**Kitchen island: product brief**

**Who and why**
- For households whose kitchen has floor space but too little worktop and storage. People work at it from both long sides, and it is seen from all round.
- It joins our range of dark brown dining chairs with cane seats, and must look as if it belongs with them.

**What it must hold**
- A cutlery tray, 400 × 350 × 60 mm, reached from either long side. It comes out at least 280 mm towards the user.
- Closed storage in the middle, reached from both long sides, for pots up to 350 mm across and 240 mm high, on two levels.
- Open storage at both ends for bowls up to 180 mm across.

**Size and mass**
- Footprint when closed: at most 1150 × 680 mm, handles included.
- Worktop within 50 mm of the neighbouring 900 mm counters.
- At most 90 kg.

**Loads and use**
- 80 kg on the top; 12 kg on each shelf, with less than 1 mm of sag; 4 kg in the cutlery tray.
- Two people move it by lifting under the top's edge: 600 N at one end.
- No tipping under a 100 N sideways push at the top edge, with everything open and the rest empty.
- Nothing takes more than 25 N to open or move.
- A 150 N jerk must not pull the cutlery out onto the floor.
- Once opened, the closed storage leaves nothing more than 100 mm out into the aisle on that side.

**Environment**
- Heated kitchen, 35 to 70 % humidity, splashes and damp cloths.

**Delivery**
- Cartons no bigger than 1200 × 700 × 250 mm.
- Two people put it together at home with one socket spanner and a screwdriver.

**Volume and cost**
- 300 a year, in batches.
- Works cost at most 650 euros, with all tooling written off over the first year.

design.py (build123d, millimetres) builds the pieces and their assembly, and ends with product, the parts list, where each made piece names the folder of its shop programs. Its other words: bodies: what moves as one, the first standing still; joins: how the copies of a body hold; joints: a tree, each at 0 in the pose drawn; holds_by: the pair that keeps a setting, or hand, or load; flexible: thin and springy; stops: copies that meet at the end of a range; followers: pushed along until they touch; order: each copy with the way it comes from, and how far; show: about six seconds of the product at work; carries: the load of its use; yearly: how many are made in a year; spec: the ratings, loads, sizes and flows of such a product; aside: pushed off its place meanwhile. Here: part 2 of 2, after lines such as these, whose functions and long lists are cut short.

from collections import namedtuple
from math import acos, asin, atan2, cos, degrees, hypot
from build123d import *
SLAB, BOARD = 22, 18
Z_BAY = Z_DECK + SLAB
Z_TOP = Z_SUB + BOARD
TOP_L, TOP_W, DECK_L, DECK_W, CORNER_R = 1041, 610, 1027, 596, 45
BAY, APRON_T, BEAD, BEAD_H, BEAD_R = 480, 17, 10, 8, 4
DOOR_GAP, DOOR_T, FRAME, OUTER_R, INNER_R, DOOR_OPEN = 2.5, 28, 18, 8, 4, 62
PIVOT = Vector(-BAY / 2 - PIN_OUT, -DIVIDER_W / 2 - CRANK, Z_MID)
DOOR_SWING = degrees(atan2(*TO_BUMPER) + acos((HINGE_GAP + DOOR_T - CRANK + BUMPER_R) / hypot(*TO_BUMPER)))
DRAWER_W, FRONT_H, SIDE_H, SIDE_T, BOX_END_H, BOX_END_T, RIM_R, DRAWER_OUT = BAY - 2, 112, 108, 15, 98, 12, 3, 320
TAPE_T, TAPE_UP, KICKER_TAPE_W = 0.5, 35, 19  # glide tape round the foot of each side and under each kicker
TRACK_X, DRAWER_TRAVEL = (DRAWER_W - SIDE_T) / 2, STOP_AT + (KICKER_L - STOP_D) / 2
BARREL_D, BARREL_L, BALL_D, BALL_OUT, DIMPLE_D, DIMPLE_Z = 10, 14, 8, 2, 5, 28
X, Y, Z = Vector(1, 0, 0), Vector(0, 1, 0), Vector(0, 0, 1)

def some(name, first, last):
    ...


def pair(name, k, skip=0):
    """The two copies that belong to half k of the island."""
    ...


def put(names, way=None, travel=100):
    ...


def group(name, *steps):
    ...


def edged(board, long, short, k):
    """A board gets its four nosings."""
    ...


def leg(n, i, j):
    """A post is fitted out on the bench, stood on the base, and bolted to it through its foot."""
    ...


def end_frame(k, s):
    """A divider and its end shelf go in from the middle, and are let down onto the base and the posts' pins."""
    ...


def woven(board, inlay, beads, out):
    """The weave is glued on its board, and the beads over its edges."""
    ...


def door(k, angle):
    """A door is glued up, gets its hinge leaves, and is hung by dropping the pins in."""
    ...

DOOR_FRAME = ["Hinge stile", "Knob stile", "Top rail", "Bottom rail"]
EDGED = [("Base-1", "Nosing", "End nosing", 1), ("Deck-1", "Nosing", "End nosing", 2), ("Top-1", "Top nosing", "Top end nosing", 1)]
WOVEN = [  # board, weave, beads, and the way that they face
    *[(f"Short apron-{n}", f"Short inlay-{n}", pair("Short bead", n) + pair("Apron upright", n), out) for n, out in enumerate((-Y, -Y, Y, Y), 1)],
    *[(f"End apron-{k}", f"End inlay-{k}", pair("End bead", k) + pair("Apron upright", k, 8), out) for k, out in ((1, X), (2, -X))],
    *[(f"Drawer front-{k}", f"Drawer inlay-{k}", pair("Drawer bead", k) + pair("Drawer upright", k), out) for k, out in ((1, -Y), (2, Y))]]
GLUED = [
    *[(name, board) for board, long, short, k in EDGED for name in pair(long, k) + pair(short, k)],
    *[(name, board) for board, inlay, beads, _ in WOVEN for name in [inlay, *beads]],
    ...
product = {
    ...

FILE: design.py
    "bodies": {
        "carcass": ["Base-1"],
        **{body: [f"{name}-{k}" for name in DOOR_FRAME + ["Door panel", "Door inlay", "Knob", "Knob lock washer", "Door knob screw", "Strike"]]
           + pair("Door leaf", k) + pair("Strike screw", k) + some("Hinge screw", 4 * k + 5, 4 * k + 8) for k, body in ((1, "near door"), (2, "far door"))},
        "drawer": ["Drawer bottom-1", *pair("Knob", 2), *pair("Knob lock washer", 2), *some("Front screw", 1, 8),
                   *some("Drawer bead", 1, 4), *some("Drawer upright", 1, 4), *pair("Side tape", 1), *pair("Stop pin", 1),
                   *[f"Drawer {name}-{k}" for name in ("side", "end", "front", "inlay", "knob screw") for k in (1, 2)]],
        **{f"ball {k}": [f"Catch ball-{k}"] for k in (1, 2)}},
    "joins": [
        *[[*joint, "glue"] for joint in GLUED],
        *[[binding, core, "tie"] for binding, core in zip(some("Binding", 1, 8), some("Foot", 1, 4) + some("Post", 1, 4))],  # ends tucked in and glued
        *[["Cabinet shelf-1", pin, "rests"] for pin in some("Shelf pin", 1, 4)],
        *[[f"Stop pin-{k}", f"Drawer side-{k}", "rests"] for k in (1, 2)],
        *[[f"Hinge pin-{n}", f"Fixed leaf-{n}", "rests"] for n in (1, 2, 3, 4)]],
    "joints": [
        {"name": "near door", "type": "hinge", "on": "carcass", "moves": "near door", "at": list(PIVOT), "axis": [0, 0, -1],
         "range": [-DOOR_OPEN, DOOR_SWING - DOOR_OPEN]},
        {"name": "far door", "type": "hinge", "on": "carcass", "moves": "far door", "at": list(PIVOT.rotate(Axis.Z, 180)), "axis": [0, 0, -1],
         "range": [0, DOOR_SWING]},
        {"name": "drawer", "type": "slide", "on": "carcass", "moves": "drawer", "at": [0, 0, Z_BAY], "axis": [0, 1, 0],
         "range": [-DRAWER_TRAVEL - DRAWER_OUT, DRAWER_TRAVEL - DRAWER_OUT], "holds_by": ["Catch ball-1", "Side tape-1"]},
        *[{"name": f"ball {k}", "type": "slide", "on": "carcass", "moves": f"ball {k}", "at": [s * BAY / 2, 0, Z_BAY + TAPE_T + DIMPLE_Z],
           "axis": [s, 0, 0], "range": [0, BALL_OUT]} for k, s in ((1, 1), (2, -1))]],
    "followers": [{"joint": f"ball {k}", "toward": -1, "between": [
        f"Catch ball-{k}", f"Side tape-{k}", *pair("Drawer front", 1), f"Drawer upright-{k}", f"Drawer upright-{5 - k}"]} for k in (1, 2)],
    "stops": [
        {"joint": "near door", "at": -DOOR_OPEN, "between": ["Strike-1", "Catch-1"]},
        {"joint": "near door", "at": DOOR_SWING - DOOR_OPEN, "between": ["Bottom rail-1", "Bumper-2"]},
        {"joint": "far door", "at": 0, "between": ["Strike-2", "Catch-2"]},
        {"joint": "far door", "at": DOOR_SWING, "between": ["Bottom rail-2", "Bumper-1"]},
        {"joint": "drawer", "at": DRAWER_TRAVEL - DRAWER_OUT, "between": ["Stop pin-1", "Sub top-2"]},
        {"joint": "drawer", "at": -DRAWER_TRAVEL - DRAWER_OUT, "between": ["Stop pin-2", "Sub top-1"]}],
    "order": [
        *edged(*EDGED[0]), *leg(1, 1, 1), *leg(2, 1, -1), *leg(3, -1, -1), *leg(4, -1, 1),
        *end_frame(1, 1), *end_frame(2, -1), put(some("Carcass screw", 1, 6), -Z),
        group("apron frame", *edged(*EDGED[1]), put(some("Long dowel", 5, 8), Z),
              put(some("Corner block", 1, 4) + pair("Bay wall", 1), Z), put(some("Carcass screw", 7, 10), -Z),
              *[step for panel in WOVEN[:6] for step in (woven(*panel), put(f"@{panel[0]}", Z, 130))],
              put(["Catch barrel-1", "Catch ball-1"], -X), put(["Catch barrel-2", "Catch ball-2"], X),
              put(pair("Sub top", 1), Z), put(pair("Sub top end", 1), Z), put(pair("Kicker", 1), Z), put(some("Carcass screw", 11, 22), Z),
              put(pair("Kicker tape", 1), -Z, 20), put(some("Cam pin", 5, 8) + pair("Catch", 1), -Z), put(some("Catch screw", 1, 4), -Z)),
        put("@apron frame", Z), put(some("Washer", 5, 8), Z), put(some("Lock washer", 5, 8), Z), put(some("Nut", 5, 8), Z),
        group("top", *edged(*EDGED[2])), put("@top", Z),
        *[{"put": some("Top screw", *span), "path": [[0, 0, -40], list(out * 60)]} for span, out in (((1, 3), -Y), ((4, 6), Y), ((7, 8), X), ((9, 10), -X))],
        put(pair("Shelf pin", 1), -X), put(pair("Shelf pin", 2), X),
        group("cabinet shelf", put("Cabinet shelf-1"), put("Cabinet edging-1", -Y), put("Cabinet edging-2", Y)),
        {"put": ["@cabinet shelf"], "path": [[0, 0, 10], [0, -DECK_W, 0]]},
        *door(1, -DOOR_OPEN), *door(2, 180),
        group("drawer box", put("Drawer bottom-1"), put("Drawer end-1", -Y), put("Drawer end-2", Y), put("Drawer side-1", X), put("Drawer side-2", -X),
              put("Side tape-1", X), put("Side tape-2", -X), put("Stop pin-1", Z),
              *[step for k, (front, inlay, beads, out) in enumerate(WOVEN[6:], 1) for step in (
                  woven(front, inlay, beads, out), put(f"@{front}", out), put(some("Front screw", 4 * k - 3, 4 * k), -out),
                  put(f"Knob-{k + 2}", out), put(f"Knob lock washer-{k + 2}", -out), put(f"Drawer knob screw-{k}", -out))]),
        {**put("@drawer box", -Y, 950), "aside": {"Catch ball-1": [BALL_OUT, 0, 0], "Catch ball-2": [-BALL_OUT, 0, 0]}}, put("Stop pin-2", Z)],
    "show": [
        {"move": {"drawer": -DRAWER_OUT, "near door": -DOOR_OPEN}, "seconds": 1.5},
        {"move": {"drawer": -2 * DRAWER_OUT}, "seconds": 1.2},
        {"move": {"drawer": -DRAWER_OUT, "near door": 60, "far door": 100}, "seconds": 1.8},
        {"move": {"drawer": 0, "near door": 0, "far door": 0}, "seconds": 1.5}],
    "carries": [{"on": ["Top-1"], "newtons": 893}, {"on": ["Drawer bottom-1"], "newtons": 50},
                *[{"on": [shelf], "newtons": 150} for shelf in ("Cabinet shelf-1", "End shelf-1", "End shelf-2", "Base-1")]],
    "spec": {"size": [TOP_L, None, Z_TOP + SLAB], "grams": 78000,
             "loads": [{"joint": "drawer", "newtons": 200}, {"on": "Sub top end-1", "newtons": 700, "way": [0, 0, 1]}]}}
